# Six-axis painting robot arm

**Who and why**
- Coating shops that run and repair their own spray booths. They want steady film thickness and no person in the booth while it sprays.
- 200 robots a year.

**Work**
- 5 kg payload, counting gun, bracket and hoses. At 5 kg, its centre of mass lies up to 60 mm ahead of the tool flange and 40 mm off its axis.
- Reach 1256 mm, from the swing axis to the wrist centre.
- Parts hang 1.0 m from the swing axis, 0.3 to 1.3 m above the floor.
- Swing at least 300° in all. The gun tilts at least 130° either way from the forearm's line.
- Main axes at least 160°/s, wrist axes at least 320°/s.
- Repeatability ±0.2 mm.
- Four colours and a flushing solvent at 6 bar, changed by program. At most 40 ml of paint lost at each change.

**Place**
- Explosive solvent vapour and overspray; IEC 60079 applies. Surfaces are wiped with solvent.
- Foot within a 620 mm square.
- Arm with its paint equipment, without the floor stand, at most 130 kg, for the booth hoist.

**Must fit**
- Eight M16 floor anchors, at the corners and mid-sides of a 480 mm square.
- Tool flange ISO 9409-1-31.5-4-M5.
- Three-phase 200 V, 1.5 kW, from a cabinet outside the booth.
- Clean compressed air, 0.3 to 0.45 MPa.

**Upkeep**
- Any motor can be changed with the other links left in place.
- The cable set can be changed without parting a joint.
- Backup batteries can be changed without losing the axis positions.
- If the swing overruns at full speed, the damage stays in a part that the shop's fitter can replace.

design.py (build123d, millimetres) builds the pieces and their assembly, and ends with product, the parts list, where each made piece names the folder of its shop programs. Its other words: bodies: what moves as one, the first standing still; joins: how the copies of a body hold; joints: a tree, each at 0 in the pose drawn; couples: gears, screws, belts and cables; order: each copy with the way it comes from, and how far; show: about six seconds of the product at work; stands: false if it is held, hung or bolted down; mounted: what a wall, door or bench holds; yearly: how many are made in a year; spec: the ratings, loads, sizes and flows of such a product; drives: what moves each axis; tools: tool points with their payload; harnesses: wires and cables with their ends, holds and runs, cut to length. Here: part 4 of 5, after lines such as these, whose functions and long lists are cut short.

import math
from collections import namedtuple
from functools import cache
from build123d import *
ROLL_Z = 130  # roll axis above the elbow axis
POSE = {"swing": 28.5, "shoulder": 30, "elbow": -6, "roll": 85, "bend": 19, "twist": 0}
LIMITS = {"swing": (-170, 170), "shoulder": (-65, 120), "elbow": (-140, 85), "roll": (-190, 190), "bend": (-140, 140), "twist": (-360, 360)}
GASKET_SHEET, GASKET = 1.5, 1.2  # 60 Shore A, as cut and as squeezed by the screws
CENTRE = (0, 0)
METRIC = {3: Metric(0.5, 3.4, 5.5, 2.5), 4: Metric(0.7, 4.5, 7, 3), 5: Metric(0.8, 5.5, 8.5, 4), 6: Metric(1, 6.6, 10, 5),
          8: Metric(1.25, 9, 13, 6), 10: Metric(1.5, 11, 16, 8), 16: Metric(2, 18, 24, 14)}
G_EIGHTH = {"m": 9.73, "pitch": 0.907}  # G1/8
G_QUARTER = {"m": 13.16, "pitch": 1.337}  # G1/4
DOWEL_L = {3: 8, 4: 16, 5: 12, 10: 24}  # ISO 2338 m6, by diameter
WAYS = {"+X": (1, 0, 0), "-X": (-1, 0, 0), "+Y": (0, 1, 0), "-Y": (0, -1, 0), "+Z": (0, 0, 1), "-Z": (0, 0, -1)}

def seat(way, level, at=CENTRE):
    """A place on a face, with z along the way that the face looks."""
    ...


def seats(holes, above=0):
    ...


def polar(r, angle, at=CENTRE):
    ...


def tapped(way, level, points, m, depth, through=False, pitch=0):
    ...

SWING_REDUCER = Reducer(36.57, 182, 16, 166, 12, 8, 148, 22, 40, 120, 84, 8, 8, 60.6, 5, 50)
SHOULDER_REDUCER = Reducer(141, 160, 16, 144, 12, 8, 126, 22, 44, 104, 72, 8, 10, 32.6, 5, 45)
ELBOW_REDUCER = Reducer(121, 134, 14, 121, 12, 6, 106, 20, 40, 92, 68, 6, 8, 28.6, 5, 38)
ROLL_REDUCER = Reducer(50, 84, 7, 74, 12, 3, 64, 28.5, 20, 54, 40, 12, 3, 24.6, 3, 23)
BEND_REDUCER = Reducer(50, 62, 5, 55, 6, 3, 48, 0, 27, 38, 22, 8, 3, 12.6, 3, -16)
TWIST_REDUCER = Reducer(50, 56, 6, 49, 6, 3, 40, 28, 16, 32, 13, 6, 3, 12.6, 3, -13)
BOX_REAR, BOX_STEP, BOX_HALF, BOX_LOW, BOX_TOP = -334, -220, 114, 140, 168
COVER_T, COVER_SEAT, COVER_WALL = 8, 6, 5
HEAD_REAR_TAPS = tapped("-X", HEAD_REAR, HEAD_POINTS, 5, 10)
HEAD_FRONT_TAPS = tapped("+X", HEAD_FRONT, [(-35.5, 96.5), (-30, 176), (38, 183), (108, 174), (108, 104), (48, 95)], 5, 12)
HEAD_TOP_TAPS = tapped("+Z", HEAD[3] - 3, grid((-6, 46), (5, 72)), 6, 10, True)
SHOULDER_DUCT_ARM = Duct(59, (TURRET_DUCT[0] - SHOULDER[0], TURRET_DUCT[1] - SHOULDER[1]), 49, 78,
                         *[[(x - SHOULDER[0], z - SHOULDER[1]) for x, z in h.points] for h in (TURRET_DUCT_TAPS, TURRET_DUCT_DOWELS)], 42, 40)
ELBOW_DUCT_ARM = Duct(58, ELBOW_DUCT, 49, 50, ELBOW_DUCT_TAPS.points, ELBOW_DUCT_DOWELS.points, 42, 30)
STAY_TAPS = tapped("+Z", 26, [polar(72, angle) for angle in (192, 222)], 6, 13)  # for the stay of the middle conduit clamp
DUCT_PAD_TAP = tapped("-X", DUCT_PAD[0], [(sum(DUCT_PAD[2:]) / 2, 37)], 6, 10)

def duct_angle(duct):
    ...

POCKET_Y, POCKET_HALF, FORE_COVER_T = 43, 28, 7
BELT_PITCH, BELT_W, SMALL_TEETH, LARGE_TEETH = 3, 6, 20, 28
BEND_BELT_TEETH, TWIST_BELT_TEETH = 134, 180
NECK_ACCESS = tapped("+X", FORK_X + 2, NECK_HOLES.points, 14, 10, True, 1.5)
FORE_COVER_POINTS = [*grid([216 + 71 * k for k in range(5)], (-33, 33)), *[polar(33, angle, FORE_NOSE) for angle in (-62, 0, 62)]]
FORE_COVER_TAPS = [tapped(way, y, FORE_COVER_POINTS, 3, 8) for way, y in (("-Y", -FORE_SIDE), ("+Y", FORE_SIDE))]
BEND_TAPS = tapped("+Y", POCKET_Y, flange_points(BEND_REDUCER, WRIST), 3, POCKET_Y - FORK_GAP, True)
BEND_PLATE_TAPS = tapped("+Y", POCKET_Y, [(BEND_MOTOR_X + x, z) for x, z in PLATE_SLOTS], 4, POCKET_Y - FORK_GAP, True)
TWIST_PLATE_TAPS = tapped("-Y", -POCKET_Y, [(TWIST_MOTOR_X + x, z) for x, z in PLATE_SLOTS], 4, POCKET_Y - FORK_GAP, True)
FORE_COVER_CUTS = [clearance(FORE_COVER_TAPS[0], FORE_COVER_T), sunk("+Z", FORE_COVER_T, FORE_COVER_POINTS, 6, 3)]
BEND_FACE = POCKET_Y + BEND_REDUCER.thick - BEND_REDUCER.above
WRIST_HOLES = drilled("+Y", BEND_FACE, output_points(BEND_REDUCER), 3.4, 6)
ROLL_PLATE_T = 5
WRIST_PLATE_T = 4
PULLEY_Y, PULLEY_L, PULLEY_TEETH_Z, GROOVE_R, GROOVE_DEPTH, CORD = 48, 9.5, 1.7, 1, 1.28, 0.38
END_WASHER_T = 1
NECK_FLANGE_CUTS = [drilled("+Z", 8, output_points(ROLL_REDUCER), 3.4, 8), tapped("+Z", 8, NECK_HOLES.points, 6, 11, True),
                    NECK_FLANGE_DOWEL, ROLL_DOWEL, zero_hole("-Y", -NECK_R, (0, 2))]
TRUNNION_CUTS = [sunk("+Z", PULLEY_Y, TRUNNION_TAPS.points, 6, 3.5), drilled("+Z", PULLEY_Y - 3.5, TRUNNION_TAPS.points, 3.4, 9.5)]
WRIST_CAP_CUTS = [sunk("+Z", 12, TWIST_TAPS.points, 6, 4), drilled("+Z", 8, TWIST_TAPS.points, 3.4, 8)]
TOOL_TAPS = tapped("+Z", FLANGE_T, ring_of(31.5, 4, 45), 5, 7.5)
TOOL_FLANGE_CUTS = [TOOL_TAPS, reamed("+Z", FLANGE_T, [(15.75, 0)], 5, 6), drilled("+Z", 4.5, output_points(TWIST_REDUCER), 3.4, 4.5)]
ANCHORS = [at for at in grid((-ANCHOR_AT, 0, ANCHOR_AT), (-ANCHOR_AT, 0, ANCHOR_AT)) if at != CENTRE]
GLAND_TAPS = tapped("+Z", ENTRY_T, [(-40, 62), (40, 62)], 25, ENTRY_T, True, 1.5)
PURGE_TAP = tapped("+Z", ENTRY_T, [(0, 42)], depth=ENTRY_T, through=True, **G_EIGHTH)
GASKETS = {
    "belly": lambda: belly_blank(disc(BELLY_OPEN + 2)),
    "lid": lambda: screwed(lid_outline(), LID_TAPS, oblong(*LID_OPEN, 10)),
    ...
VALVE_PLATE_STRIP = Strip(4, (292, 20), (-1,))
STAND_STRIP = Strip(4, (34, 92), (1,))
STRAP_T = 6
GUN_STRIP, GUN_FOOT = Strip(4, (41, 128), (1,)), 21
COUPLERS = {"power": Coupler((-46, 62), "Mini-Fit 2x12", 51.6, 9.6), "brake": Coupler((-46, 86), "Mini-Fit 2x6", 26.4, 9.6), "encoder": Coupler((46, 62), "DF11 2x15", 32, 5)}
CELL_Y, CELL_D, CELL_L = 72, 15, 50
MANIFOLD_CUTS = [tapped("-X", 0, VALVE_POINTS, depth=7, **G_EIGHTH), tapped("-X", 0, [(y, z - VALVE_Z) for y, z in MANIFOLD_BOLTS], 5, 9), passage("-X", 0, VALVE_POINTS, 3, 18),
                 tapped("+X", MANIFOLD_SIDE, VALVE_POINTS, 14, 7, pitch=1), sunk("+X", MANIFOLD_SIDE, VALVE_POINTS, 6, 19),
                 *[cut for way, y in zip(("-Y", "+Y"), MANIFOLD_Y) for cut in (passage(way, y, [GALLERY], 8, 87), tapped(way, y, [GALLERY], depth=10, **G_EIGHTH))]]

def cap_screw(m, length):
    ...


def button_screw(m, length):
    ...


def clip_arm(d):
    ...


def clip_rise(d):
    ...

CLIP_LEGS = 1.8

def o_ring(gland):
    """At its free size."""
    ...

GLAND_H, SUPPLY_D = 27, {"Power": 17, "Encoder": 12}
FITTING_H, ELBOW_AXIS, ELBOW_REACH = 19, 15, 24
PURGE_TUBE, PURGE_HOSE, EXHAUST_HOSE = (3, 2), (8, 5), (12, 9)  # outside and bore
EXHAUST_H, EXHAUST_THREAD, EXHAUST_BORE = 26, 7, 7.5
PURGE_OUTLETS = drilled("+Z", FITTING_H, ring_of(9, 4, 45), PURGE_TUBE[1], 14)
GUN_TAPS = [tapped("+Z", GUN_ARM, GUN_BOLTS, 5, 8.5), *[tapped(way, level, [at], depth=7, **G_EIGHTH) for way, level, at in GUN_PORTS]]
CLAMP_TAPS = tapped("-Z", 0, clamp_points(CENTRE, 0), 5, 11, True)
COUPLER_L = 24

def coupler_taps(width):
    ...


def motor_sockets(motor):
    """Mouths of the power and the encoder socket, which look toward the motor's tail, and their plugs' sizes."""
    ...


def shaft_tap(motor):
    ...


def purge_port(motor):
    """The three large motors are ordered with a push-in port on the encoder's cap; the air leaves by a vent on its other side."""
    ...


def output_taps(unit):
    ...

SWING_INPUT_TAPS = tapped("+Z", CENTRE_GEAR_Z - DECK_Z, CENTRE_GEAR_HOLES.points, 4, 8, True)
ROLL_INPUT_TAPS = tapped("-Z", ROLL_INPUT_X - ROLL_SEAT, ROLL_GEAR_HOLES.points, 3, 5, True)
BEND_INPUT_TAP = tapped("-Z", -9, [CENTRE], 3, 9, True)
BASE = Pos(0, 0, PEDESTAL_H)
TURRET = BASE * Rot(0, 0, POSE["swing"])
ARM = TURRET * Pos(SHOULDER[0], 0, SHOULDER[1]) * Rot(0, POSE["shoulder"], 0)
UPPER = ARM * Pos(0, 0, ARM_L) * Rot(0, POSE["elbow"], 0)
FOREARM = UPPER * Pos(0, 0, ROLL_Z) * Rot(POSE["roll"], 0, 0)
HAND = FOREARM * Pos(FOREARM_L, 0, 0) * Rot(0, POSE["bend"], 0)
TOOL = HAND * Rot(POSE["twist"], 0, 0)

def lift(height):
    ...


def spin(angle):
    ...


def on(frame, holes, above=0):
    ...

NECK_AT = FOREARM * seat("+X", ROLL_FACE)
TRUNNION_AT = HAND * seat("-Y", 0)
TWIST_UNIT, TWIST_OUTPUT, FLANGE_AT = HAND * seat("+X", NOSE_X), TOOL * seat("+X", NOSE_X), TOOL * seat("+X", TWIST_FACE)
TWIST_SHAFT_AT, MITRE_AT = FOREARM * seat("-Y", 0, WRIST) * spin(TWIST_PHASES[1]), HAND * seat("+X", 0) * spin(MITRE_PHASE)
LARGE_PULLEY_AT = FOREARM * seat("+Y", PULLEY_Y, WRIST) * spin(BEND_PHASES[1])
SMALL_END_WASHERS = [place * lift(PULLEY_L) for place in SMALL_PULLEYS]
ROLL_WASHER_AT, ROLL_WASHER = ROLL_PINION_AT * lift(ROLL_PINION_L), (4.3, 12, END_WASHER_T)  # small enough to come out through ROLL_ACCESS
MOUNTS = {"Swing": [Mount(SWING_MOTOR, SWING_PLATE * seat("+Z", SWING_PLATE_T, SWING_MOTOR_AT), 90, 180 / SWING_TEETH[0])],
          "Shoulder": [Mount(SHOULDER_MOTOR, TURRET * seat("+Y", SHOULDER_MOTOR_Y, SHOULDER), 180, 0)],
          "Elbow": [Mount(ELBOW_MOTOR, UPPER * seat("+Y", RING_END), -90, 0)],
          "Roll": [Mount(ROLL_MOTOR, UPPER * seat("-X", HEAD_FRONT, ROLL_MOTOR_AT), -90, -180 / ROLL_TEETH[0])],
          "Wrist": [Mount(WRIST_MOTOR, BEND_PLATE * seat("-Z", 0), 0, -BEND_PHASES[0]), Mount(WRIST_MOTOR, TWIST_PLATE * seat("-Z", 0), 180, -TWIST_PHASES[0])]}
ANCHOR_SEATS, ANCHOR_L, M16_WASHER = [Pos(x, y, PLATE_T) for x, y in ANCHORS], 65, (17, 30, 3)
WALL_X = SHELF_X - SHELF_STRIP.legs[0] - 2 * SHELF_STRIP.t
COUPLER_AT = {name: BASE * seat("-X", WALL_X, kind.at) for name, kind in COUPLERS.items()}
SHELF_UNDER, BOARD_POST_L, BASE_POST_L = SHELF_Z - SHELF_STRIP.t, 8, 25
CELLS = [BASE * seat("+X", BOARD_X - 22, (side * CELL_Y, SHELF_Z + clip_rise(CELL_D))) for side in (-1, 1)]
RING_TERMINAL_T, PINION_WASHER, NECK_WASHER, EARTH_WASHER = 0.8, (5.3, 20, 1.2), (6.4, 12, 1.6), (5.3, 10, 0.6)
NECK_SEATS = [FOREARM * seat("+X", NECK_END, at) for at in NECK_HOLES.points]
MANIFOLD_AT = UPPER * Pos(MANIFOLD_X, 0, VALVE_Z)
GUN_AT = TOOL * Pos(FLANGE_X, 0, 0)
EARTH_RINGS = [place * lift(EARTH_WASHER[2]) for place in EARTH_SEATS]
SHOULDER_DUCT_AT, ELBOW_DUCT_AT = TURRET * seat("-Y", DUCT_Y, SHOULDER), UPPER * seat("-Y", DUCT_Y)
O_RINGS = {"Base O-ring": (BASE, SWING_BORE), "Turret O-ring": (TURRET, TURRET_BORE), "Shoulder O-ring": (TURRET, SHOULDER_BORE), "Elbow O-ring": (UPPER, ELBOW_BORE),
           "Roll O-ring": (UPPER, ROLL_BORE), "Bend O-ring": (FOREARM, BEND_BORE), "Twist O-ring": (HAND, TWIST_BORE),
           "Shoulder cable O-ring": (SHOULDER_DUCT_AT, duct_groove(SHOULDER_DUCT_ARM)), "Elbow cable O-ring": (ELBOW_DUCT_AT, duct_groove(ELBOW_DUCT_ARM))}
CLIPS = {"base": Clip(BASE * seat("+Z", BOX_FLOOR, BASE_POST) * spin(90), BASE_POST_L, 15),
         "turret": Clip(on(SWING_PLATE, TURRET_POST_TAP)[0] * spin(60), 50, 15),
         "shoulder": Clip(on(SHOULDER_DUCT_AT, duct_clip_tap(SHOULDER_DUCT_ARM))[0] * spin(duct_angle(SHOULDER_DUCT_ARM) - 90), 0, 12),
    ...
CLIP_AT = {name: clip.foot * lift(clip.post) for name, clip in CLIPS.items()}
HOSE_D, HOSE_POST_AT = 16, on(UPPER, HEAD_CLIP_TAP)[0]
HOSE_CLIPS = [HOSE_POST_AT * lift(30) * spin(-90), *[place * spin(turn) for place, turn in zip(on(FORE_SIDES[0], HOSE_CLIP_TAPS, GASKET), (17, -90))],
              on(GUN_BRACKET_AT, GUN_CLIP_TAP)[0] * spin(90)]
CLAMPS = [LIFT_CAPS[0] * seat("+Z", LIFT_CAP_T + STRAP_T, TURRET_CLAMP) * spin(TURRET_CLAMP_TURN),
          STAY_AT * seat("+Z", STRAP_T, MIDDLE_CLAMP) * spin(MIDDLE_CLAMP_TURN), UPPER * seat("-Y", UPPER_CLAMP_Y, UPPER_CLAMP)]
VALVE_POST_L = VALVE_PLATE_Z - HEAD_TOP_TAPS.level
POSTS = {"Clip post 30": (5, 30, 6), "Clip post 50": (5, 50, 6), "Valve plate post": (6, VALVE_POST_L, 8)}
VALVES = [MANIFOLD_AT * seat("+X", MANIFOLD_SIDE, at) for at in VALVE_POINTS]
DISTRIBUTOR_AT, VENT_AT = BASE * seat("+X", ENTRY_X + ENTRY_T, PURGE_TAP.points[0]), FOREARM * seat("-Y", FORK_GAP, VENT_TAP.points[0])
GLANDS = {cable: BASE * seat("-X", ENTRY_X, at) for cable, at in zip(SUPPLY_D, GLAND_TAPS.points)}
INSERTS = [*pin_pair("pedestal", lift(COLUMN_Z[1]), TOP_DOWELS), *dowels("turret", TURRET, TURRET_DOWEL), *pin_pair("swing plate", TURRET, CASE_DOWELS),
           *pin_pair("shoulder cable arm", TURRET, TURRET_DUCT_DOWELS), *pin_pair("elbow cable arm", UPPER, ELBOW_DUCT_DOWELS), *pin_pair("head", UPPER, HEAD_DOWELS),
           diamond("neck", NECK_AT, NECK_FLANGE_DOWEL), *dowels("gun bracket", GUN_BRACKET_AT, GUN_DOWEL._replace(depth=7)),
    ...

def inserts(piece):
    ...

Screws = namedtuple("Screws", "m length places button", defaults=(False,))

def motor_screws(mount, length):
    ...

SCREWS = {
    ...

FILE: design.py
    "Roll case screw": Screws(5, 20, on(UPPER, HEAD_FRONT_TAPS, ROLL_PLATE_T + COVER_SEAT)),
    "Roll cap screw": Screws(5, 14, on(UPPER, HEAD_REAR_TAPS, GASKET + COVER_SEAT)),
    "Neck screw": Screws(6, 65, [place * lift(NECK_WASHER[2]) for place in NECK_SEATS]),
    "Roll output screw": Screws(3, 14, on(NECK_AT, NECK_FLANGE_CUTS[0])),
    "Bend motor screw": motor_screws(MOUNTS["Wrist"][0], 8),
    "Twist motor screw": motor_screws(MOUNTS["Wrist"][1], 8),
    "Tension screw": Screws(4, 10, on(FOREARM, BEND_PLATE_TAPS, WRIST_PLATE_T) + on(FOREARM, TWIST_PLATE_TAPS, WRIST_PLATE_T)),
    "Shaft end screw": Screws(3, 8, [place * lift(END_WASHER_T) for place in [*SMALL_END_WASHERS, ROLL_WASHER_AT, LARGE_PULLEY_AT * lift(PULLEY_L)]]),

    "Bend reducer screw": Screws(3, 12, on(FOREARM, BEND_TAPS, BEND_REDUCER.thick)),
    "Forearm cover screw": Screws(3, 12, [place for taps in FORE_COVER_TAPS for place in on(FOREARM, taps, GASKET + FORE_COVER_T - FORE_COVER_CUTS[1].depth)]),
    "Bend output screw": Screws(3, 12, [HAND * seat("-Y", BEND_FACE - WRIST_HOLES.depth, at) for at in WRIST_HOLES.points]),
    "Trunnion screw": Screws(3, 16, on(TRUNNION_AT, TRUNNION_CUTS[1])),
    "Wrist cap screw": Screws(3, 20, on(TWIST_UNIT * lift(TWIST_REDUCER.thick), WRIST_CAP_CUTS[1])),
    "Flange screw": Screws(3, 10, on(FLANGE_AT, TOOL_FLANGE_CUTS[2])),
    "Hose clip screw": Screws(5, 8, [place * lift(CLIP_LEGS) for place in HOSE_CLIPS]),
    "Stay screw": Screws(6, 16, on(ELBOW_DUCT_AT, STAY_TAPS, STRAP_T)),
    "Pad screw": Screws(6, 8, on(ELBOW_DUCT_AT, DUCT_PAD_TAP), True),
    "Gun bracket screw": Screws(5, 10, on(FLANGE_AT, TOOL_TAPS, GUN_STRIP.t)),
    "Gun screw": Screws(5, 10, on(GUN_AT, GUN_TAPS[0], GUN_STRIP.t)),
    "Valve stand screw": Screws(6, 16, on(UPPER, HEAD_TOP_TAPS, VALVE_POST_L + VALVE_PLATE_STRIP.t + STAND_STRIP.t)[:2]),
    "Valve plate screw": Screws(6, 12, on(UPPER, HEAD_TOP_TAPS, VALVE_POST_L + VALVE_PLATE_STRIP.t)[2:]),
    "Manifold screw": Screws(5, 10, on(MANIFOLD_AT, MANIFOLD_CUTS[1], STAND_STRIP.t)),
    "Conduit clamp screw": Screws(5, 12, [place for clamp, thick in zip(CLAMPS, (STRAP_T, STRAP_T, VALVE_PLATE_STRIP.t)) for place in on(clamp, CLAMP_TAPS, thick)]),
}


def o_rings(name):
    frame, gland = O_RINGS[name]
    return [(place, o_ring(gland)) for place in on(frame, gland, -gland.cord / 2)]


def screws(name):
    m, length, places, button = SCREWS[name]
    return [(place, (button_screw if button else cap_screw)(m, length)) for place in places]


# ---------------------------------------------------------------- pieces
BLUE, YELLOW, BLACK_STEEL, BRIGHT = "#1450c8 paint", "#f2cf0a paint", "blackened steel", "zinc steel"
A356, IRON, BAR_ALU, SHEET_ALU = "aluminium A356", "cast iron", "aluminium 6061-T6", "aluminium 5052-H32"
S235, S355, CRMO, STAINLESS, FKM = "mild steel S235", "structural steel S355", "alloy steel 42CrMo4", "stainless steel 304", "rubber FKM"
HARD_STAINLESS = "stainless steel 420"


def made(material, finish, *names):
    return {name: {"folder": name.lower().replace(" ", "_"), "material": material, "finish": finish} for name in names}


def bought(name, material, finish, grams, *threads):
    return {"bought": name, "material": material, "finish": finish, "grams": grams, **({"threads": list(threads)} if threads else {})}


def female(*features):
    return [{"male": False, "d": h.d, "pitch": h.pitch, "from": list(place.position), "to": list((place * lift(-h.depth)).position)} for h in features for place in seats(h)]


def male(length, m, pitch):
    return {"male": True, "d": m, "pitch": pitch, "from": [0, 0, 0], "to": [0, 0, -length]}


def motor_pieces(axis, *grams):
    motor = MOUNTS[axis][0].motor
    name = f"AC servo motor 200 V {motor.watts} W, 3000 rpm rated and 6000 at most, flange {motor.side}, with shaft seal, 24 V brake and absolute encoder"
    return {f"{axis} stator": bought(name, "steel", "black paint", grams[0]), f"{axis} rotor": bought(name, "steel", "steel", grams[1], *female(shaft_tap(motor))),
            f"{axis} brake": bought(name, "steel", "dark grey paint", grams[2]), f"{axis} encoder": bought(name, "PBT", "#b02020 plastic", grams[3])}


def reducer_pieces(axis, unit, kind, grams, *input_taps):
    name = f"{kind}, {unit.ratio} to 1, {unit.od} across, with output bearing and seal"
    return {f"{axis} reducer case": bought(name, "steel", BLACK_STEEL, grams[0]), f"{axis} reducer output": bought(name, "steel", "steel", grams[1], *female(output_taps(unit))),
            f"{axis} reducer input": bought(name, "steel", "steel", grams[2], *female(*input_taps))}


def fitting(name, grams, thread=5.5):
    return bought(name, "stainless steel", "stainless steel", grams, male(thread, **G_EIGHTH))


PIECES = {
    **made(S235, BLUE, "Foot plate", "End wall", "Side wall", "Top plate", "Pedestal panel", "Belly plate", "Roll motor plate"),
    **made(IRON, BLUE, "Base"),
    # The aluminium castings come from the foundry heat-treated to T6 and with their pores sealed
    **made(A356, BLUE, "Turret", "Swing dome", "Shoulder cap", "Shoulder cable arm", "Shoulder cable cover", "Lower arm", "Elbow housing", "Elbow dome", "Elbow cable arm",
           "Elbow cable cover", "Roll gear case", "Roll cap", "Forearm", "Wrist body"),
    **made(A356, "aluminium", "Swing gear case"),
    **made(SHEET_ALU, BLUE, "Box lid", "Arm hatch"),
    **made(SHEET_ALU, "aluminium", "Entry plate", "Nameplate", "Type plate", "Swing motor plate", "Valve stand"),
    **made(S355, "dark grey paint", "Valve plate"),
    **made(BAR_ALU, BLUE, "Neck flange", "Forearm cover", "Wrist cap"),
    **made(BAR_ALU, "aluminium", "Small pulley", "Large pulley"),
    **made(CRMO, "steel", "Centre gear", "Swing pinion", "Roll gear", "Roll pinion", "Trunnion", "Twist shaft"),
    **made(S355, BRIGHT, "Stop pin"),
    **made(HARD_STAINLESS, "stainless steel", "Seal track"),
    **made(STAINLESS, "stainless steel", "Tool flange", "Small end washer", "Large end washer", "Manifold", "Gun bracket", "Gun pilot"),
    **made(S235, YELLOW, "Lifting bracket", "Lifting cap"),
    **made(S235, BRIGHT, "Connector bracket", "Wrist motor plate"),
    **made(S355, "black paint", "Conduit strap", "Conduit stay"),
    **made(CRMO, BLACK_STEEL, "Swing liner", "Roll liner"),
    **made(FKM, "black rubber", *[f"{name.capitalize()} gasket" for name in GASKETS]),
    **made("FR4", "green plastic", "Battery board"),
    **motor_pieces("Swing", 1250, 480, 520, 150), **motor_pieces("Shoulder", 2100, 870, 750, 180), **motor_pieces("Elbow", 950, 400, 500, 150),
    **motor_pieces("Roll", 360, 130, 240, 70), **motor_pieces("Wrist", 240, 90, 210, 60),
    **reducer_pieces("Swing", SWING_REDUCER, "hollow cycloidal reducer 265 N m", (4700, 3100, 700), SWING_INPUT_TAPS),
    **reducer_pieces("Shoulder", SHOULDER_REDUCER, "cycloidal reducer 412 N m", (3700, 2450, 150)),
    **reducer_pieces("Elbow", ELBOW_REDUCER, "cycloidal reducer 245 N m", (2100, 1570, 130)),
    **reducer_pieces("Roll", ROLL_REDUCER, "hollow strain wave reducer 16 N m", (660, 230, 110), ROLL_INPUT_TAPS),
    **reducer_pieces("Bend", BEND_REDUCER, "flat strain wave reducer 8.3 N m", (180, 170, 10), BEND_INPUT_TAP),
    **reducer_pieces("Twist", TWIST_REDUCER, "strain wave reducer 3.7 N m", (270, 70, 40)),
    "Bend belt": bought(f"timing belt HTD {BEND_BELT_TEETH * BELT_PITCH}-3M-{BELT_W}", "rubber", "black rubber", 6),
    "Twist belt": bought(f"timing belt HTD {TWIST_BELT_TEETH * BELT_PITCH}-3M-{BELT_W}", "rubber", "black rubber", 8),
    "Mitre gear": bought("mitre bevel gear, module 1, 20 teeth, bore 8, hardened", "steel", "steel", 18),
    "Spring pin": bought("slotted spring pin ISO 8752 2 x 16", "spring steel", BLACK_STEEL, 0.3),
    "Shaft key": bought("parallel key DIN6885 A 2 x 2 x 8, steel C45", "steel", "steel", 0.3),
    "Wrist bearing outer ring": bought("deep groove ball bearing 6809-2RS, 45 x 58 x 7", "steel", "steel", 26),
    "Wrist bearing inner ring": bought("deep groove ball bearing 6809-2RS, 45 x 58 x 7", "steel", "steel", 14),
    # The contact seals of the twist shaft's bearings keep the mitre gears' grease from the belt.
    "Shaft bearing outer ring": bought("deep groove ball bearing 6900-2RS, 10 x 22 x 6", "steel", "steel", 7),
    "Shaft bearing inner ring": bought("deep groove ball bearing 6900-2RS, 10 x 22 x 6", "steel", "steel", 3),
    "Swing seal": bought("rotary shaft seal 42 x 62 x 8, type A, FKM", FKM, "black rubber", 24),
    "Roll seal": bought("rotary shaft seal 18 x 30 x 6, type A, FKM", FKM, "black rubber", 6),
    "Hub seal": bought("rotary shaft seal 80 x 100 x 10, type A, FKM", FKM, "black rubber", 62),
    "Wrist seal": bought("rotary shaft seal 45 x 55 x 4, FKM", FKM, "black rubber", 6),
    **{name: {"bought": f"ORING {gland.d:.0f}x{gland.cord:g}", "material": FKM} for name, (frame, gland) in O_RINGS.items()},
    "Swing buffer": bought("polyurethane tube 20 x 14, 90 Shore A, cut to 17", "polyurethane", "#c04020 plastic", 3),
    **{f"Dowel {d}": {"bought": f"ISO2338 {d}x{length}"} for d, length in DOWEL_L.items() if inserts(f"Dowel {d}")},
    **{f"Diamond pin {d}": bought(f"diamond locating pin {d} x {length}, shank m6, head g6, hardened steel", "steel", "steel", round(0.0052 * d ** 2 * length, 1)) for d, length in DOWEL_L.items()},
    "Pinion washer": bought("large or penny washer M5, 20 x 1.2, zinc steel", "steel", BRIGHT, 3),
    "Roll washer": bought("large or penny washer M4, 12 x 1, zinc steel", "steel", BRIGHT, 0.8),
    "Anchor stud": {"bought": f"ROD M16x{ANCHOR_L}", "finish": "brass"},
    "Anchor washer": {"bought": "ISO7089 M16", "finish": "brass"},
    "Anchor nut": {"bought": "ISO4032 M16", "finish": "brass"},
    "Base washer": {"bought": "ISO7089 M16"},
    "Neck washer": {"bought": "ISO7089 M6"},
    "Hub washer": {"bought": "ISO7089 M10"},
    "Earth washer": bought("serrated lock washer DIN 6798 A 5.3", "spring steel", BRIGHT, 0.3),  # its teeth cut through the paint; drawn flat
    "Eye bolt": bought("eye bolt DIN580 M8, 140 kg, steel C15E, zinc-plated", "forged steel C15E", BRIGHT, 47, male(13, 8, 1.25)),
    "Screw plug": bought("taper screw plug DIN906 M10x1, steel, hexagon socket 5", S235, BLACK_STEEL, 4, male(8, 10, 1)),
    "Access plug": bought("taper screw plug DIN906 M14x1.5, steel, hexagon socket 7", S235, BLUE, 9, male(10, NECK_ACCESS.d, NECK_ACCESS.pitch)),
    **{f"{cable} gland": bought(f"cable gland M25x1.5, Ex e, with screen contact, for {span} mm", "brass", "chrome", 70, male(8, 25, 1.5)) for cable, span in zip(SUPPLY_D, ("13 to 18", "9 to 14"))},
    "Purge fitting": fitting("push-in fitting G1/8, tube 8", 14),
    "Exhaust fitting": bought("push-in fitting G1/4, tube 12", "stainless steel", "stainless steel", 40, male(EXHAUST_THREAD, **G_QUARTER)),
    "Purge tube fitting": fitting("push-in fitting G1/8, tube 3", 9),
    "Purge distributor": fitting("push-in multiple distributor G1/8, four outlets for tube 3", 18),
    "Grommet": bought("rubber grommet, bore 12, for a hole of 16 in sheet of 2", "rubber", "black rubber", 1),
    **{f"{name.capitalize()} coupler": bought(f"panel coupler {kind.plug}", "nylon", "white plastic", round(kind.w * kind.h / 15), *female(coupler_taps(kind.w))) for name, kind in COUPLERS.items()},
    "Clip standoff": {"bought": f"STANDOFF M5x{BASE_POST_L}"},
    "Board standoff": {"bought": f"STANDOFF M3x{BOARD_POST_L}"},
    "Clinch nut": {"bought": "CLINCH M5"},
    "Backup cell": bought("primary cell ER14505 3.6 V 2.4 Ah, sleeved, with fuse, 100 ohm resistor potted in, and leads", "steel", "#602080 plastic", 19),
    "Cell clip": bought(f"rubber-lined P-clip DIN 3016 {CELL_D} x 12", "steel", BRIGHT, 9),
    **{f"Harness clip {d}": bought(f"rubber-lined P-clip DIN 3016 {d} x 12", "steel", BRIGHT, 7) for d in (8, 12, 15)},
    "Hose clip": bought(f"rubber-lined P-clip DIN 3016 {HOSE_D} x 12", "steel", BRIGHT, 9),
    **{name: bought(f"male-female hexagon standoff M{m} x {length} + {thread}, steel", "steel", BRIGHT, 0.4 * length, male(thread, m, METRIC[m].pitch), *female(tapped("+Z", length, [CENTRE], m, 2 * m)))
       for name, (m, length, thread) in POSTS.items()},
    "Conduit clamp": bought("conduit clamp NW 48 with lid and M5 inserts", "nylon", "black plastic", 60, *female(CLAMP_TAPS)),
    "Paint elbow": fitting("compression elbow G1/8, tube 8", 34, 6),
    "Gun elbow": fitting("compression elbow G1/8, tube 6", 28, 6),
    "Paint outlet fitting": fitting("push-in fitting G1/8, tube 6", 11),
    "Gallery plug": fitting("taper screw plug DIN906 R1/8, hexagon socket 5", 4, 8),
    "Colour valve": bought("colour change valve M14x1, air-opened, spring-closed", "stainless steel", "stainless steel", 110, male(6, 14, 1)),
    "Spray gun": bought("automatic air spray gun, nozzle 1.0, ports G1/8", "aluminium", "dark grey paint", 480, *female(*GUN_TAPS)),
    **{name: {"bought": f"{'ISO7380' if s.button else 'ISO4762'} M{s.m}x{s.length}", "finish": "brass" if name in ("Panel screw", "Pad screw") else BLACK_STEEL} for name, s in SCREWS.items()},
}

# ---------------------------------------------------------------- order of assembly, and the body that each copy joins
FRAMES = {"base": BASE, "turret": TURRET, "lower arm": ARM, "upper arm": UPPER, "forearm": FOREARM, "wrist": HAND, "flange": TOOL,
          "swing input": TURRET, "swing rotor": TURRET, "shoulder rotor": TURRET, "elbow rotor": UPPER, "roll input": UPPER, "roll rotor": UPPER,
          "bend input": FOREARM, "bend rotor": FOREARM, "twist input": MITRE_AT, "twist shaft": TWIST_SHAFT_AT, "twist rotor": FOREARM}
BODIES = {body: [] for body in FRAMES}


def spot(frame, x=0, y=0, z=0):
    return [round(v, 3) for v in (frame * Pos(x, y, z)).position]


def toward(frame, way):
    return [round(v, 6) for v in (frame * Pos(*WAYS.get(way, way))).position - frame.position]


def numbered(name, last, first=1):
    return [f"{name}-{k}" for k in range(first, last + 1)]


def put(body, way, travel, *copies):
    """A step; a copy that joins another body is given as (copy, body)."""
    names = []
    for copy in copies:
        name, owner = (copy, body) if isinstance(copy, str) else copy
        names.append(name)
        if name[0] != "@":
            BODIES[owner].append(name)
    return {"put": names, **({"from": toward(FRAMES[body], way), "travel": travel} if way else {})}


def first(body, *copies):
    return put(body, None, 0, *copies)


def led(body, copy, *moves):
    return {**first(body, copy), "path": [toward(FRAMES[body], move) for move in moves]}


def fasten(body, name, clear=10, start=1, end=0):
    s = SCREWS[name]
    return {**first(body, *numbered(name, end or len(s.places), start)), "from": toward(s.places[start - 1], "+Z"), "travel": s.length + clear}


def group(name, *steps):
    return {"group": name, "steps": list(steps)}


def motor_copies(axis, rotor, k=1):
    return f"{axis} stator-{k}", (f"{axis} rotor-{k}", rotor), f"{axis} brake-{k}", f"{axis} encoder-{k}"


def reducer_copies(axis, output, driver=None):
    return [f"{axis} reducer case-1", (f"{axis} reducer output-1", output), *([(f"{axis} reducer input-1", driver)] if driver else [])]


def sun_motor_steps(body, axis, k, travel):
    """The sun gear is screwed to the motor on the bench, and goes into its reducer with it."""
    name, rotor = f"{axis.lower()} motor", f"{axis.lower()} rotor"
    return [group(name, first(body, *motor_copies(axis, rotor)), put(rotor, "-Y", 50, f"{axis} reducer input-1"), fasten(rotor, "Sun gear screw", 10, k, k)),
            put(body, "+Y", travel, f"@{name}")]


def clip_copy(name):
    return f"Harness clip {CLIPS[name].d}-{[n for n, clip in CLIPS.items() if clip.d == CLIPS[name].d].index(name) + 1}"


def clip_steps(body, name, way, travel):
    """A clip is bent round the harness and screwed shut."""
    k = list(CLIPS).index(name) + 1
    return [put(body, way, travel, clip_copy(name)), fasten(body, "Harness clip screw", travel, k, k)]


def insert_copies(use):
    pieces = [insert.piece for insert in INSERTS]
    return {f"{insert.piece}-{pieces[:k + 1].count(insert.piece)}": insert.place for k, insert in enumerate(INSERTS) if insert.use == use}


def insert_steps(body, use):
    return [{**first(body, copy), "from": toward(place, "+Z"), "travel": 30} for copy, place in insert_copies(use).items()]


def hose_clip_steps(body, k):
    return [{**first(body, f"Hose clip-{k}"), "from": toward(HOSE_CLIPS[k - 1], "+Z"), "travel": 60}, fasten(body, "Hose clip screw", 60, k, k)]


def cable_arm_steps(body, joint, k, travel):
    name = f"{joint.lower()} cable arm"
    return [group(name, first(body, f"{joint} cable arm-1"), put(body, "+Y", 20, f"Seal track-{k}", f"{joint} cable O-ring-1")),
            *insert_steps(body, name), put(body, "-Y", travel, f"@{name}"), fasten(body, f"{joint} cable arm screw", travel)]


def close(body, way, travel, gasket, cover, screw, *span):
    return [put(body, way, travel, gasket), put(body, way, travel, cover), fasten(body, screw, 60, *span)]


def bearing_copies(name, k, inner):
    return f"{name} bearing outer ring-{k}", (f"{name} bearing inner ring-{k}", inner)


def end_cap(body, way, k, washer_copy=None):
    return [put(body, way, 20, washer_copy or f"Small end washer-{k}"), fasten(body, "Shaft end screw", 10, k, k)]


ORDER = [
    first("base", "Foot plate-1"),
    put("base", "+Z", 50, *numbered("End wall", 2)),
    put("base", "-Y", 50, "Side wall-1"), put("base", "+Y", 50, "Side wall-2"), put("base", "+Z", 50, "Top plate-1"),
    *[put("base", "+Z", 80, *numbered(name, len(ANCHORS))) for name in ("Anchor stud", "Anchor washer", "Anchor nut")],
    put("base", "-Y", 20, "Pedestal panel-1"), fasten("base", "Panel screw", 10, 1, 7),
    put("base", "+Y", 20, "Pedestal panel-2"), fasten("base", "Panel screw", 10, 8, 14),

    group("swing reducer", first("base", *reducer_copies("Swing", "turret", "swing input")), put("base", "-Z", 20, "Swing seal-1")),
    group("base", first("base", "Base-1"), put("base", "+Z", 70, "Base O-ring-1"), put("base", "+Z", 100, "@swing reducer"),
          fasten("base", "Swing reducer screw", 50), *close("base", "-Z", 30, "Belly gasket-1", "Belly plate-1", "Belly screw")),
    *insert_steps("base", "pedestal"), put("base", "+Z", 50, "@base"), put("base", "+Z", 150, *numbered("Base washer", 4)), fasten("base", "Base bolt", 150),

    group("swing gear case", first("turret", "Swing gear case-1"), *insert_steps("turret", "swing"), *insert_steps("turret", "swing plate")),
    group("turret", first("turret", "Turret-1"), *insert_steps("turret", "turret"), *insert_steps("turret", "shoulder grease"), put("turret", "-Z", 20, "Turret O-ring-1"),
          put("turret", "-Z", 60, "@swing gear case"), fasten("turret", "Gear case screw"), put("turret", "-Z", 50, "Stop pin-1"), put("turret", "-Z", 30, "Swing buffer-1")),
    put("turret", "+Z", 80, "@turret"), fasten("turret", "Swing output screw", 160),
    put("swing input", "+Z", 160, "Centre gear-1"), fasten("swing input", "Centre gear screw", 140),
    group("swing motor", first("turret", "Swing motor plate-1"), put("turret", "+Z", 130, "Swing liner-1"), fasten("turret", "Liner screw", 10, 1, 2),
          put("turret", "+Z", 50, *motor_copies("Swing", "swing rotor")),
          fasten("turret", "Swing motor screw", 140), put("swing rotor", "-Z", 120, "Swing pinion-1"), put("swing rotor", "-Z", 100, "Pinion washer-1"), fasten("swing rotor", "Pinion screw", 100),
          *insert_steps("turret", "swing grease"), put("turret", "+Z", 140, "Clip post 50-1")),
    put("turret", "+Z", 240, "@swing motor"), fasten("turret", "Swing plate screw", 150),

    put("turret", "-Y", 50, "Shoulder O-ring-1"), put("turret", "-Y", 80, *reducer_copies("Shoulder", "lower arm")), fasten("turret", "Shoulder reducer screw", 40),
    *sun_motor_steps("turret", "Shoulder", 1, 170), fasten("turret", "Shoulder motor screw", 140),
    group("lower arm", first("lower arm", "Lower arm-1"), *insert_steps("lower arm", "shoulder"), *insert_steps("lower arm", "elbow")),
    put("lower arm", "-Y", 150, "@lower arm"), put("lower arm", "-Y", 90, *numbered("Hub washer", SHOULDER_REDUCER.out_count)),
    fasten("lower arm", "Shoulder output screw", 90), put("lower arm", "-Y", 30, *numbered("Hub seal", 2)),
    *cable_arm_steps("turret", "Shoulder", 1, 80),

    group("elbow", first("upper arm", "Elbow housing-1"), put("upper arm", "-Y", 150, "Elbow O-ring-1"), put("upper arm", "-Y", 170, *reducer_copies("Elbow", "lower arm")),
          fasten("upper arm", "Elbow reducer screw", 40), *insert_steps("upper arm", "head"), *insert_steps("upper arm", "elbow grease")),
    put("upper arm", "+Y", 150, "@elbow"), fasten("lower arm", "Elbow output screw", 90),
    *sun_motor_steps("upper arm", "Elbow", 2, 120), fasten("upper arm", "Elbow motor screw", 130),
    *cable_arm_steps("upper arm", "Elbow", 2, 60), fasten("upper arm", "Pad screw"),

    group("roll motor", first("upper arm", "Roll motor plate-1"), put("upper arm", "-X", 100, "Roll liner-1"), fasten("upper arm", "Liner screw", 10, 3, 4),
          put("upper arm", "-X", 40, *motor_copies("Roll", "roll rotor")),
          fasten("upper arm", "Roll motor screw", 110), put("roll rotor", "+X", 90, "Roll pinion-1"), *end_cap("roll rotor", "+X", 4, "Roll washer-1"), put("upper arm", "-X", 110, "Clip post 50-2")),
    put("upper arm", "+X", 130, "@roll motor"),
    group("roll gearing", first("upper arm", "Roll gear case-1"), put("upper arm", "+X", 20, "Roll O-ring-1"), put("upper arm", "+X", 50, *reducer_copies("Roll", "forearm", "roll input")),
          fasten("upper arm", "Roll reducer screw", 20), put("roll input", "-X", 40, "Roll gear-1"), fasten("roll input", "Roll gear screw", 20), *insert_steps("upper arm", "roll grease"),
          put("upper arm", "+X", 20, "Access plug-5")),
    put("upper arm", "+X", 100, "@roll gearing"), fasten("upper arm", "Roll case screw", 80),
    group("neck flange", first("forearm", "Neck flange-1"), *insert_steps("forearm", "roll"), *insert_steps("forearm", "neck"), put("forearm", "-X", 40, "Roll seal-1")),
    put("forearm", "+X", 30, "@neck flange"), fasten("forearm", "Roll output screw"), put("forearm", "+X", 20, "Forearm-1"),
    put("forearm", "+X", 370, *numbered("Neck washer", 4)), fasten("forearm", "Neck screw", 370), put("forearm", "+X", 170, *numbered("Access plug", 4)),

    put("forearm", "-Y", 30, "Wrist seal-1"), put("forearm", "-Y", 30, *bearing_copies("Wrist", 1, "wrist")),
    group("wrist body", first("wrist", "Wrist body-1"), *insert_steps("wrist", "bend"), *insert_steps("wrist", "wrist grease")), put("wrist", "+X", 90, "@wrist body"),
    put("forearm", "+Y", 30, "Bend O-ring-1"), put("forearm", "+Y", 50, *reducer_copies("Bend", "wrist", "bend input")),
    fasten("forearm", "Bend reducer screw", 20), fasten("wrist", "Bend output screw", 80),
    group("twist shaft", first("twist shaft", "Twist shaft-1"), put("wrist", "+Y", 20, *bearing_copies("Shaft", 1, "twist shaft")),
          put("twist shaft", "-Z", 20, "Mitre gear-1"), put("twist shaft", "+X", 30, "Spring pin-1")),
    group("trunnion", first("wrist", "Trunnion-1"), put("twist shaft", "-Z", 50, "@twist shaft"), put("wrist", "-Y", 20, *bearing_copies("Shaft", 2, "twist shaft")),
          put("twist shaft", "+X", 30, "Shaft key-1")),
    put("wrist", "-Y", 60, "@trunnion"), fasten("wrist", "Trunnion screw", 20),
    group("twist reducer", first("wrist", *reducer_copies("Twist", "flange", "twist input")), put("twist input", "-Z", 20, "Mitre gear-2"), put("twist input", "+X", 30, "Spring pin-2")),
    put("wrist", "+X", 20, "Twist O-ring-1"), put("wrist", "+X", 60, "@twist reducer"), put("wrist", "+X", 30, "Wrist cap-1"), fasten("wrist", "Wrist cap screw"),
    group("tool flange", first("flange", "Tool flange-1"), *insert_steps("flange", "twist")), put("flange", "+X", 20, "@tool flange"), fasten("flange", "Flange screw", 20),

    led("forearm", "Purge tube fitting-1", (0, -8, 0), (-12, 0, 0), (0, -100, 0)),
    group("bend motor", first("forearm", "Wrist motor plate-1"), put("forearm", "-Y", 30, *motor_copies("Wrist", "bend rotor", 1)), fasten("forearm", "Bend motor screw", 90),
          put("bend rotor", "+Y", 20, "Small pulley-1")),
    led("forearm", "@bend motor", (-7, 0, 0), (0, 110, 0)), put("bend input", "+Y", 20, "Large pulley-1"), put("forearm", "+Y", 20, "Bend belt-1"),
    fasten("forearm", "Tension screw", 20, 1, 4), *end_cap("bend rotor", "+Y", 1), *end_cap("bend input", "+Y", 5, "Large end washer-1"),
    group("twist motor", first("forearm", "Wrist motor plate-2"), put("forearm", "+Y", 30, *motor_copies("Wrist", "twist rotor", 2)), fasten("forearm", "Twist motor screw", 90),
          put("twist rotor", "-Y", 20, "Small pulley-2")),
    led("forearm", "@twist motor", (7, 0, 0), (0, -110, 0)), put("twist shaft", "+Z", 20, "Small pulley-3"), put("forearm", "-Y", 20, "Twist belt-1"),
    fasten("forearm", "Tension screw", 20, 5, 8), *end_cap("twist rotor", "-Y", 2), *end_cap("twist shaft", "+Z", 3),
    put("forearm", "+Y", 110, "Clip post 30-1"),

    # The inner harness is plugged and clipped to its bracket on the bench. It is drawn in from the rear, link by link, and the bracket follows it;
    # its other clips are shut afterwards. It comes out the same way, with the robot standing.
    group("connector bracket", first("base", "Connector bracket-1"), put("base", "-Z", 40, "Clip standoff-1"), put("base", "-Z", 12, *numbered("Board standoff", 4), *numbered("Clinch nut", 2)),
          put("base", "-X", 60, "Grommet-1"), put("base", "-X", 60, *[f"{name.capitalize()} coupler-1" for name in COUPLERS]), fasten("base", "Coupler screw"), *clip_steps("base", "base", "+Z", 30)),
    led("base", "@connector bracket", (0, 0, 18), (-220, 0, 0)), fasten("base", "Connector bracket screw", 170),
    *[led("base", copy, (0, 0, 25), (-70, 0, 0)) for copy in ("Earth washer-2", "Earth screw-2")],
    *clip_steps("turret", "turret", "+Z", 140), *clip_steps("turret", "shoulder", "-Y", 80), *clip_steps("lower arm", "arm low", "-Y", 70), *clip_steps("lower arm", "arm high", "-Y", 70),
    *clip_steps("upper arm", "elbow", "-Y", 60), *clip_steps("upper arm", "head", "-X", 110), *clip_steps("forearm", "forearm", "+Y", 110),
    put("base", "+Z", 20, "Earth washer-1"), put("lower arm", "-Y", 70, "Earth washer-3"),
    put("base", "+Z", 70, "Battery board-1"), fasten("base", "Board screw", 60),
    *[step for k in (1, 2) for step in (group(f"cell {k}", first("base", f"Cell clip-{k}"), put("base", "+X", 50, f"Backup cell-{k}")), put("base", "+Z", 70, f"@cell {k}"))],
    fasten("base", "Cell clip screw", 60), fasten("lower arm", "Bonding screw", 70, 1, 1),
    group("entry plate", first("base", "Entry plate-1"), put("base", "-X", 30, "Power gland-1", "Encoder gland-1", "Purge fitting-1", "Exhaust fitting-1"), put("base", "+X", 20, "Purge distributor-1")),
    *close("base", "-X", 40, "Entry gasket-1", "@entry plate", "Entry plate screw"),
    *close("base", "+Z", 20, "Lid gasket-1", "Box lid-1", "Lid screw"), put("base", "+Z", 20, "Nameplate-1"), put("base", "-Y", 20, "Type plate-1"), fasten("base", "Earth screw", 10, 1, 1),
    *close("turret", "+Z", 70, "Swing dome gasket-1", "Swing dome-1", "Swing dome screw"),
    *close("turret", "+Y", 50, "Shoulder cap gasket-1", "Shoulder cap-1", "Shoulder cap screw"),
    *close("turret", "-Y", 30, "Shoulder cable gasket-1", "Shoulder cable cover-1", "Shoulder cable cover screw"),
    *close("lower arm", "-Y", 30, "Hatch gasket-1", "Arm hatch-1", "Hatch screw"),
    *close("upper arm", "-Y", 30, "Elbow cable gasket-1", "Elbow cable cover-1", "Elbow cable cover screw"),
    *close("upper arm", "+Y", 150, "Elbow dome gasket-1", "Elbow dome-1", "Elbow dome screw"),
    *insert_steps("upper arm", "leak test"),
    *close("upper arm", "-X", 80, "Roll cap gasket-1", "Roll cap-1", "Roll cap screw"),
    *close("forearm", "-Y", 20, "Forearm gasket-1", "Forearm cover-1", "Forearm cover screw", 1, len(FORE_COVER_POINTS)),
    *close("forearm", "+Y", 20, "Forearm gasket-2", "Forearm cover-2", "Forearm cover screw", len(FORE_COVER_POINTS) + 1),

    *[step for k in (1, 2) for step in (group(f"lifting bracket {k}", first("turret", f"Lifting bracket-{k}"), put("turret", "+Z", 20, f"Lifting cap-{k}")),
                                        put("turret", "+Z", 160, f"@lifting bracket {k}"), fasten("turret", "Lifting bracket screw", 10, 4 * k - 3, 4 * k))],
    put("turret", "+Z", 30, *numbered("Eye bolt", 3)),
    group("conduit strap", first("turret", "Conduit strap-1"), put("turret", "+Z", 20, "Conduit clamp-1"), fasten("turret", "Conduit clamp screw", 10, 1, 2)),
    put("turret", "+Z", 50, "@conduit strap"), fasten("turret", "Strap screw", 40),
    group("conduit stay", first("upper arm", "Conduit stay-1"), put("upper arm", "-Y", 20, "Conduit clamp-2"), fasten("upper arm", "Conduit clamp screw", 10, 3, 4)),
    put("upper arm", "-Y", 60, "@conduit stay"), fasten("upper arm", "Stay screw", 80),
    group("valve plate", first("upper arm", "Valve plate-1"), put("upper arm", "-Y", 20, "Conduit clamp-3"), fasten("upper arm", "Conduit clamp screw", 10, 5, 6)),
    put("upper arm", "+Z", 30, *numbered("Valve plate post", 4)), put("upper arm", "+Z", 40, "@valve plate"), fasten("upper arm", "Valve plate screw"),
    put("upper arm", "+Z", 20, "Valve stand-1"), fasten("upper arm", "Valve stand screw", 100),
    group("valve block", first("upper arm", "Manifold-1"), put("upper arm", "+X", 30, *numbered("Colour valve", len(VALVES))),
          put("upper arm", "-Y", 20, "Paint outlet fitting-1"), put("upper arm", "+Y", 20, "Gallery plug-1")),
    put("upper arm", "+X", 60, "@valve block"), fasten("upper arm", "Manifold screw"), put("upper arm", "-X", 30, *numbered("Paint elbow", len(VALVES))),
    group("gun bracket", first("flange", "Gun bracket-1"), put("flange", "-X", 20, "Gun pilot-1"), *insert_steps("flange", "gun bracket")),
    put("flange", "+X", 20, "@gun bracket"), fasten("flange", "Gun bracket screw", 140),
    group("gun", first("flange", "Spray gun-1"), put("flange", "+Y", 20, "Gun elbow-1", "Gun elbow-4"), put("flange", "-Z", 20, "Gun elbow-2", "Gun elbow-3")),
    put("flange", "-Z", 60, "@gun"), fasten("flange", "Gun screw"),
    put("upper arm", "+Y", 30, "Clip post 30-2"), put("upper arm", "+Z", 30, "Earth washer-4"), put("flange", "+Z", 20, "Earth washer-5"),
    fasten("upper arm", "Bonding screw", 30, 2, 2), fasten("flange", "Bonding screw", 10, 3, 3),
    *[step for k, body in enumerate(("upper arm", "forearm", "forearm", "flange"), 1) for step in hose_clip_steps(body, k)],
]

DOWEL_HOSTS = {"pedestal": "Top plate-1", "turret": "Turret-1", "swing plate": "Swing gear case-1", "shoulder cable arm": "Turret-1", "elbow cable arm": "Elbow housing-1",
               "head": "Elbow housing-1", "neck": "Neck flange-1", "gun bracket": "Gun bracket-1", "swing": "Swing gear case-1", "shoulder": "Lower arm-1",
               "elbow": "Lower arm-1", "roll": "Neck flange-1", "bend": "Wrist body-1", "twist": "Tool flange-1"}
# The screwed faces that carry load and have no O-ring are closed with liquid gasket: the reducers' outputs, the flanges of the first
# four motors, the swing and roll motor plates with the collars of their liners, the neck and the trunnion
JOINS = [
    *[[wall, plate, "weld"] for wall in numbered("End wall", 2) + numbered("Side wall", 2) for plate in ("Foot plate-1", "Top plate-1")],
    *[[end, side, "weld"] for end in numbered("End wall", 2) for side in numbered("Side wall", 2)],
    *[[f"Lifting cap-{k}", f"Lifting bracket-{k}", "weld"] for k in (1, 2)],
    *[[copy, "Connector bracket-1", "press"] for copy in ["Clip standoff-1", *numbered("Board standoff", 4), *numbered("Clinch nut", 2)]],
    *[[f"Cell clip-{k}", f"Backup cell-{k}", "clamp"] for k in (1, 2)],
    ["Nameplate-1", "Box lid-1", "glue"], ["Type plate-1", "Base-1", "glue"],  # adhesive film
    ["Stop pin-1", "Turret-1", "glue"], ["Swing buffer-1", "Stop pin-1", "glue"], ["Shaft bearing outer ring-1", "Trunnion-1", "glue"], ["Wrist bearing inner ring-1", "Trunnion-1", "glue"],
    ["Seal track-1", "Shoulder cable arm-1", "glue"], ["Seal track-2", "Elbow cable arm-1", "glue"],  # retaining compound, which also seals them
    *[[copy, "Lower arm-1", "press"] for copy in numbered("Hub seal", 2)],
    ["Swing seal-1", "Swing reducer case-1", "press"], ["Roll seal-1", "Neck flange-1", "press"],
    *[[copy, host, "press"] for use, host in DOWEL_HOSTS.items() for copy in insert_copies(use)],
    ["Gun pilot-1", "Gun bracket-1", "press"],
    *[[copy, "Forearm-1", "press"] for copy in ("Wrist seal-1", "Wrist bearing outer ring-1")],
    *[[copy, "Twist shaft-1", "press"] for copy in numbered("Shaft bearing inner ring", 2)],
    ["Spring pin-1", "Twist shaft-1", "press"], ["Spring pin-2", "Twist reducer input-1", "press"],  # 2.3 across when free; drawn as fitted
]


# ---------------------------------------------------------------- joints and drives
def hinge(name, carrier, frame, way="+Z", moves=None):
    return {"name": name, "type": "hinge", "on": carrier, "moves": moves or name, "at": spot(frame), "axis": toward(frame, way)}


def axis(name, carrier, moves, way):
    return {**hinge(name, carrier, FRAMES[moves], way, moves), "range": [limit - POSE[name] for limit in LIMITS[name]]}


def geared(driver, name, ratio):
    return {"follows": driver, "drive": name, "ratio": ratio, "between": [f"{name.capitalize()} reducer {part}-1" for part in ("input", "output")], "unit": True}


def drive(name, motor, rated, peak, speed, k=1):
    return {"joint": name, "by": [f"{motor} stator-{k}", f"{motor} rotor-{k}"], "rated": rated, "peak": peak, "speed": speed, "brake": True}


def pose(seconds, **angles):
    return {"move": {name: angle - POSE[name] for name, angle in angles.items()}, "seconds": seconds}


# ---------------------------------------------------------------- harnesses
# Supply rails, all but the last from the controller's cabinet outside the booth, which also holds their fuses, the stop circuit and the purge unit's switches:
#   3 x 200 V from one servo amplifier an axis (3.2, 5.7, 2.8, 0.9, 0.6 and 0.6 A) and earth, through the power cable to each stator;
#   24 V from the brake relays, 0.4 A an axis, through the power cable; the stop circuit drops these and the amplifiers' contactors;
#   5 V, 0.1 A, and a screened, twisted serial pair from each amplifier's feedback input, through the encoder cable to each encoder;
#   each pair's screen has a pin of its own, and the glands earth the overall screens;
#   3.6 V, 0.1 mA an encoder, from the two cells by way of the battery board.
Feed = namedtuple("Feed", "stator mount gauge amps")
FEEDS = [Feed("Swing stator-1", MOUNTS["Swing"][0], 20, 3.2), Feed("Shoulder stator-1", MOUNTS["Shoulder"][0], 16, 5.7), Feed("Elbow stator-1", MOUNTS["Elbow"][0], 20, 2.8),
         Feed("Roll stator-1", MOUNTS["Roll"][0], 24, 0.9), Feed("Wrist stator-1", MOUNTS["Wrist"][0], 24, 0.6), Feed("Wrist stator-2", MOUNTS["Wrist"][1], 24, 0.6)]
Core = namedtuple("Core", "net coupler pin plug gauge colour amps")

CORES = [core for k, feed in enumerate(FEEDS, 1) for core in (
    *[Core(f"{net}{k}", "power", 4 * k - 4 + pin, f"motor{k}.{pin}", feed.gauge, colour, feed.amps * (pin < 4))
      for pin, (net, colour) in enumerate((("U", "red"), ("V", "white"), ("W", "blue"), ("PE", "green-yellow")), 1)],
    *[Core(f"{net}{k}", "brake", 2 * k - 2 + pin, f"motor{k}.{4 + pin}", 24, colour, 0.4) for pin, (net, colour) in enumerate((("BRAKE_A", "brown"), ("BRAKE_B", "grey")), 1)],
    *[Core(f"{net}{k}", "encoder", 5 * k - 5 + pin, f"encoder{k}.{pin}", 26, colour, 0.1) for pin, (net, colour) in enumerate((("PG5V_", "red"), ("PG0V_", "black")), 1)])]
PAIRS = [[Core(f"{net}{k}", "encoder", 5 * k - 5 + pin, f"encoder{k}.{pin}", 26, colour, amps)
          for pin, (net, colour, amps) in enumerate((("DATA_P", "blue", 0.01), ("DATA_N", "white", 0.01), ("SCREEN", "grey", 0)), 3)] for k in range(1, len(FEEDS) + 1)]
DATA_CABLES = [{"kind": "2x0.14 screened twisted pair robot cable, PTFE", "d": 2.7, "from": "encoder", "to": f"encoder{k}",
                "cores": [[c.net, str(c.pin), c.plug.split(".")[1], c.colour, c.amps] for c in pair]} for k, pair in enumerate(PAIRS, 1)]
BATTERY_WIRES = [[net, f"battery.{2 * k - 2 + pin}", f"encoder{k}.{5 + pin}", f"AWG26 PTFE flex {colour}", 0.001]
                 for k in range(1, len(FEEDS) + 1) for pin, (net, colour) in enumerate(((f"BAT{k}", "orange"), ("GND", "violet")), 1)]
# Turret, elbow and forearm are earthed through their stators; the lower arm has no motor, so it has a wire of its own.
ARM_EARTH_WIRE = ["PE", "box earth.1", "arm earth.1", "AWG20 PTFE flex green-yellow", 0]
# Purge tubes go to the tails of the three large motors and to the forearm's far end; the air sweeps each room on its way back to the base.
PURGED_MOTORS = ["Swing", "Shoulder", "Elbow"]
PURGED = [*[f"{name.lower()} air" for name in PURGED_MOTORS], "vent"]


def lead(frame, *points):
    return [spot(frame, *p) for p in points]


def end(copy, by, frame, way="+Z", row="+X", **more):
    return {"on": copy, "by": by, "at": spot(frame), "out": toward(frame, way), "row": toward(frame, row), **more}


def open_end(body, at, way, **more):
    return {"by": "open", "body": body, "at": spot(FRAMES[body], *at), "out": toward(FRAMES[body], way), **more}


def hold(frame, at, way, **by):
    return {"at": spot(frame, *at), "along": toward(frame, way), **by}


def coupler_end(name, side):
    return end(f"{name.capitalize()} coupler-1", COUPLERS[name].plug, COUPLER_AT[name] * lift(side * COUPLER_L / 2), "+Z" if side > 0 else "-Z")


def motor_ends(k, feed):
    (power, _), (encoder, _) = motor_sockets(feed.mount.motor)
    frame = feed.mount.flange * spin(feed.mount.sockets)
    return {f"motor{k}": end(feed.stator, "Mini-Fit 2x3" if feed.mount.motor.side > 40 else "Micro-Fit 2x3", frame * Pos(power), row="+Y"),
            f"encoder{k}": end(feed.stator, "Nano-Fit 2x4", frame * Pos(encoder), row="+Y")}


def air_end(name):
    mount = MOUNTS[name][0]
    return end(f"{name} encoder-1", "fitting", on(mount.flange * spin(mount.sockets), purge_port(mount.motor))[0])


def in_duct(frame, duct, *stations):
    """Points on a cable arm's middle plane: distance from the joint's axis, and height."""
    return lead(frame, *[(*polar(r, duct_angle(duct)), z) for r, z in stations])


def tied(*via):
    return {"via": list(via), "cover": "ties"}


TAILS = [(42, 65), (35, 50), (55, 43), (32, 50), (50, 39), (30, 43)]
INNER_HARNESS = {
    "name": "Inner harness", "after": "@connector bracket",
    "ends": {**{name: {**coupler_end(name, -1), "after": "Coupler screw-6"} for name in COUPLERS}, "battery": {"board": "Battery board-1", "ref": "J5", "after": "Board screw-4"},
             **{name: plug for k, feed in enumerate(FEEDS, 1) for name, plug in motor_ends(k, feed).items()},
             **{f"purge{k}": end("Purge distributor-1", "fitting", port) for k, port in enumerate(on(DISTRIBUTOR_AT, PURGE_OUTLETS), 1)},
             **{f"{name.lower()} air": air_end(name) for name in PURGED_MOTORS},
             "vent": end("Purge tube fitting-1", "fitting", VENT_AT * lift(FITTING_H), after="Purge tube fitting-1"),
             "box earth": end("Earth washer-2", "ring M5", EARTH_RINGS[1], "-Y", "+Z", after="Earth washer-2"),
             "arm earth": end("Earth washer-3", "ring M5", EARTH_RINGS[2], (0.35, -0.94, 0), "+Z")},
    "holds": {**{name: hold(CLIP_AT[name], (-clip_arm(clip.d), 0, clip_rise(clip.d)), "+Y", by=clip_copy(name), after=f"Harness clip screw-{k}")
                 for k, (name, clip) in enumerate(CLIPS.items(), 1)},
              "tubes": hold(BASE, (WALL_X - 6, *PURGE_TAP.points[0]), "+X"),
              "box": hold(BASE, (-185, 0, 48), "+X"), "fork1": hold(TURRET, (-25, 50, 300), "-X"), "fork2": hold(TURRET, (132, 161, 288), (0.2, 0.6, 0.8)),
              "fork3": hold(UPPER, (28, 156, 52), (-0.7, 0.3, -0.6)), "fork4": hold(UPPER, (-14, 30, 156), "+Y"), "fork5": hold(FOREARM, (372, -22, 23), (0.9, 0, -0.4)),
              "fork6": hold(FOREARM, (248, 16, -20), (0.1, 1, -0.3))},
    "runs": [["power", 80, "box"], ["brake", 90, "box"], ["encoder", 90, "box"],
             tied("battery", 170, *lead(BASE, (-268, 0, 148), (-250, 0, 135), (-235, 0, 85)), "box"),
             *[[f"purge{k}", 48, "tubes"] for k in range(1, len(PURGED) + 1)], ["tubes", 87, "box"],
             ["box earth", 55, "tubes"], ["arm low", 52, "arm earth"],
             ["box", 40, "base", 385, *lead(BASE, (-80, 0, 40), (-25, 0, 42), (0, 0, 80), (0, 0, 205)), *lead(TURRET, (8, 4, 242)), "turret"],
             tied("turret", 185, *lead(TURRET, (66, -14, 256), (66, 14, 268), (42, 44, 290), (5, 52, 300)), "fork1"),
             tied("turret", 255, *lead(TURRET, (70, -14, 250), (80, 14, 245), (76, 52, 246), (98, 72, 257), (126, 84, 271), (130, 120, 276)), "fork2"),
             tied("turret", 238, *lead(TURRET, (78, -36, 248), (95, -85, 236)), *in_duct(SHOULDER_DUCT_AT, SHOULDER_DUCT_ARM, (128, 5), (112, 40)), "shoulder"),
             ["shoulder", 370, *in_duct(SHOULDER_DUCT_AT, SHOULDER_DUCT_ARM, (25, 45), (-4, 15)), *lead(ARM, (-2, -105, -4), (5, -82, 28), (18, -80, 100)), "arm low", 69, "arm high"],
             ["arm high", 370, *lead(ARM, (16, -78, 420), (3, -80, 492), (0, -104, 518)), *in_duct(ELBOW_DUCT_AT, ELBOW_DUCT_ARM, (0, 5), (28, 34)), "elbow"],
             tied("elbow", 193, *in_duct(ELBOW_DUCT_AT, ELBOW_DUCT_ARM, (112, 33), (133, 0)), *lead(UPPER, (13, -80, 132)), "head"),
             tied("head", 240, *lead(UPPER, (13, 12, 120), (13, 38, 104), (13, 43, 76), (13, 52, 58), (15, 76, 57), (32, 116, 58), (36, 144, 58)), "fork3"),
             ["head", 70, *lead(UPPER, (0, 4, 138)), "fork4"],
             ["head", 276, *lead(UPPER, (14, 8, 131), (50, 1, ROLL_Z), (100, 0, ROLL_Z), (150, 0, ROLL_Z)), "forearm", 37, "fork6"],
             tied("forearm", 165, *lead(FOREARM, (246, 0, 14), (264, 0, 26), (310, -6, 26), (350, -20, 26)), "fork5"), ["fork5", 61, "vent"],
             ["fork1", 53, "swing air"], ["fork2", 54, "shoulder air"], ["fork3", 45, "elbow air"],
             *[[f"fork{k}", length, f"{plug}{k}"] for k, lengths in enumerate(TAILS, 1) for plug, length in zip(("motor", "encoder"), lengths)]],
    "wires": [[c.net, f"{c.coupler}.{c.pin}", c.plug, f"AWG{c.gauge} PTFE flex {c.colour}", c.amps] for c in CORES] + BATTERY_WIRES + [ARM_EARTH_WIRE],
    "cables": DATA_CABLES + [{"kind": "PU hose {}x{}".format(*PURGE_TUBE), "d": PURGE_TUBE[0], "from": f"purge{k}", "to": room} for k, room in enumerate(PURGED, 1)]}


def cell_leads(k, socket):
    return {"name": f"Cell leads {k}", "after": "Cell clip screw-2",
            "ends": {"cell": end(f"Backup cell-{k}", "lead", CELLS[k - 1] * lift(CELL_L), pitch=2), "board": {"board": "Battery board-1", "ref": f"J{socket}", "keyed": "any of the four sockets takes either cell"}},
            "runs": [["cell", 115, *lead(BASE, *[(x, y * (2 * k - 3), z) for x, y, z in ((-250, 64, 130), (-268, 42, 150), (-296, 22, 150))]), "board"]],
            "wires": [[f"CELL{socket}", "cell.1", "board.1", "AWG26 red", 0.001], ["GND", "cell.2", "board.2", "AWG26 black", 0.001]]}


CORE_MM2 = {16: 1.3, 20: 0.5, 24: 0.5, 26: 0.14}  # of the supply cables, by the gauge of the inner wire


def supply_cable(name, k, kind, *couplers):
    cores = [c for c in sum(PAIRS, CORES) if c.coupler in couplers]
    y, z = GLAND_TAPS.points[k - 1]
    return {"name": f"{name} cable", "after": "Entry gasket-1",
            "ends": {"cabinet": open_end("base", (-600, y + 160, z - 70), (0.4, -0.8, 0.4)), "jacket": {"by": "strip", **hold(BASE, (BOX_REAR + 2, y, z), "+X")},
                     **{coupler: {**coupler_end(coupler, 1), "fitted_in_place": True} for coupler in couplers}},
            "holds": {"gland": hold(GLANDS[name], (0, 0, 10), "+Z", by=f"{name} gland-1", after="Entry plate screw-8")},
            "runs": [["cabinet", 330, "gland", 25, "jacket"], *[["jacket", 55, coupler] for coupler in couplers]],
            "cables": [{"kind": kind, "d": SUPPLY_D[name], "from": "cabinet", "to": "jacket",
                        "cores": [[c.net, str(n), str(n), f"{c.colour} {CORE_MM2[c.gauge]} mm2", c.amps] for n, c in enumerate(cores, 1)]}],
            "wires": [[c.net, f"jacket.{n}", f"{c.coupler}.{c.pin}", f"AWG{c.gauge} PTFE flex {c.colour}", c.amps] for n, c in enumerate(cores, 1)]}
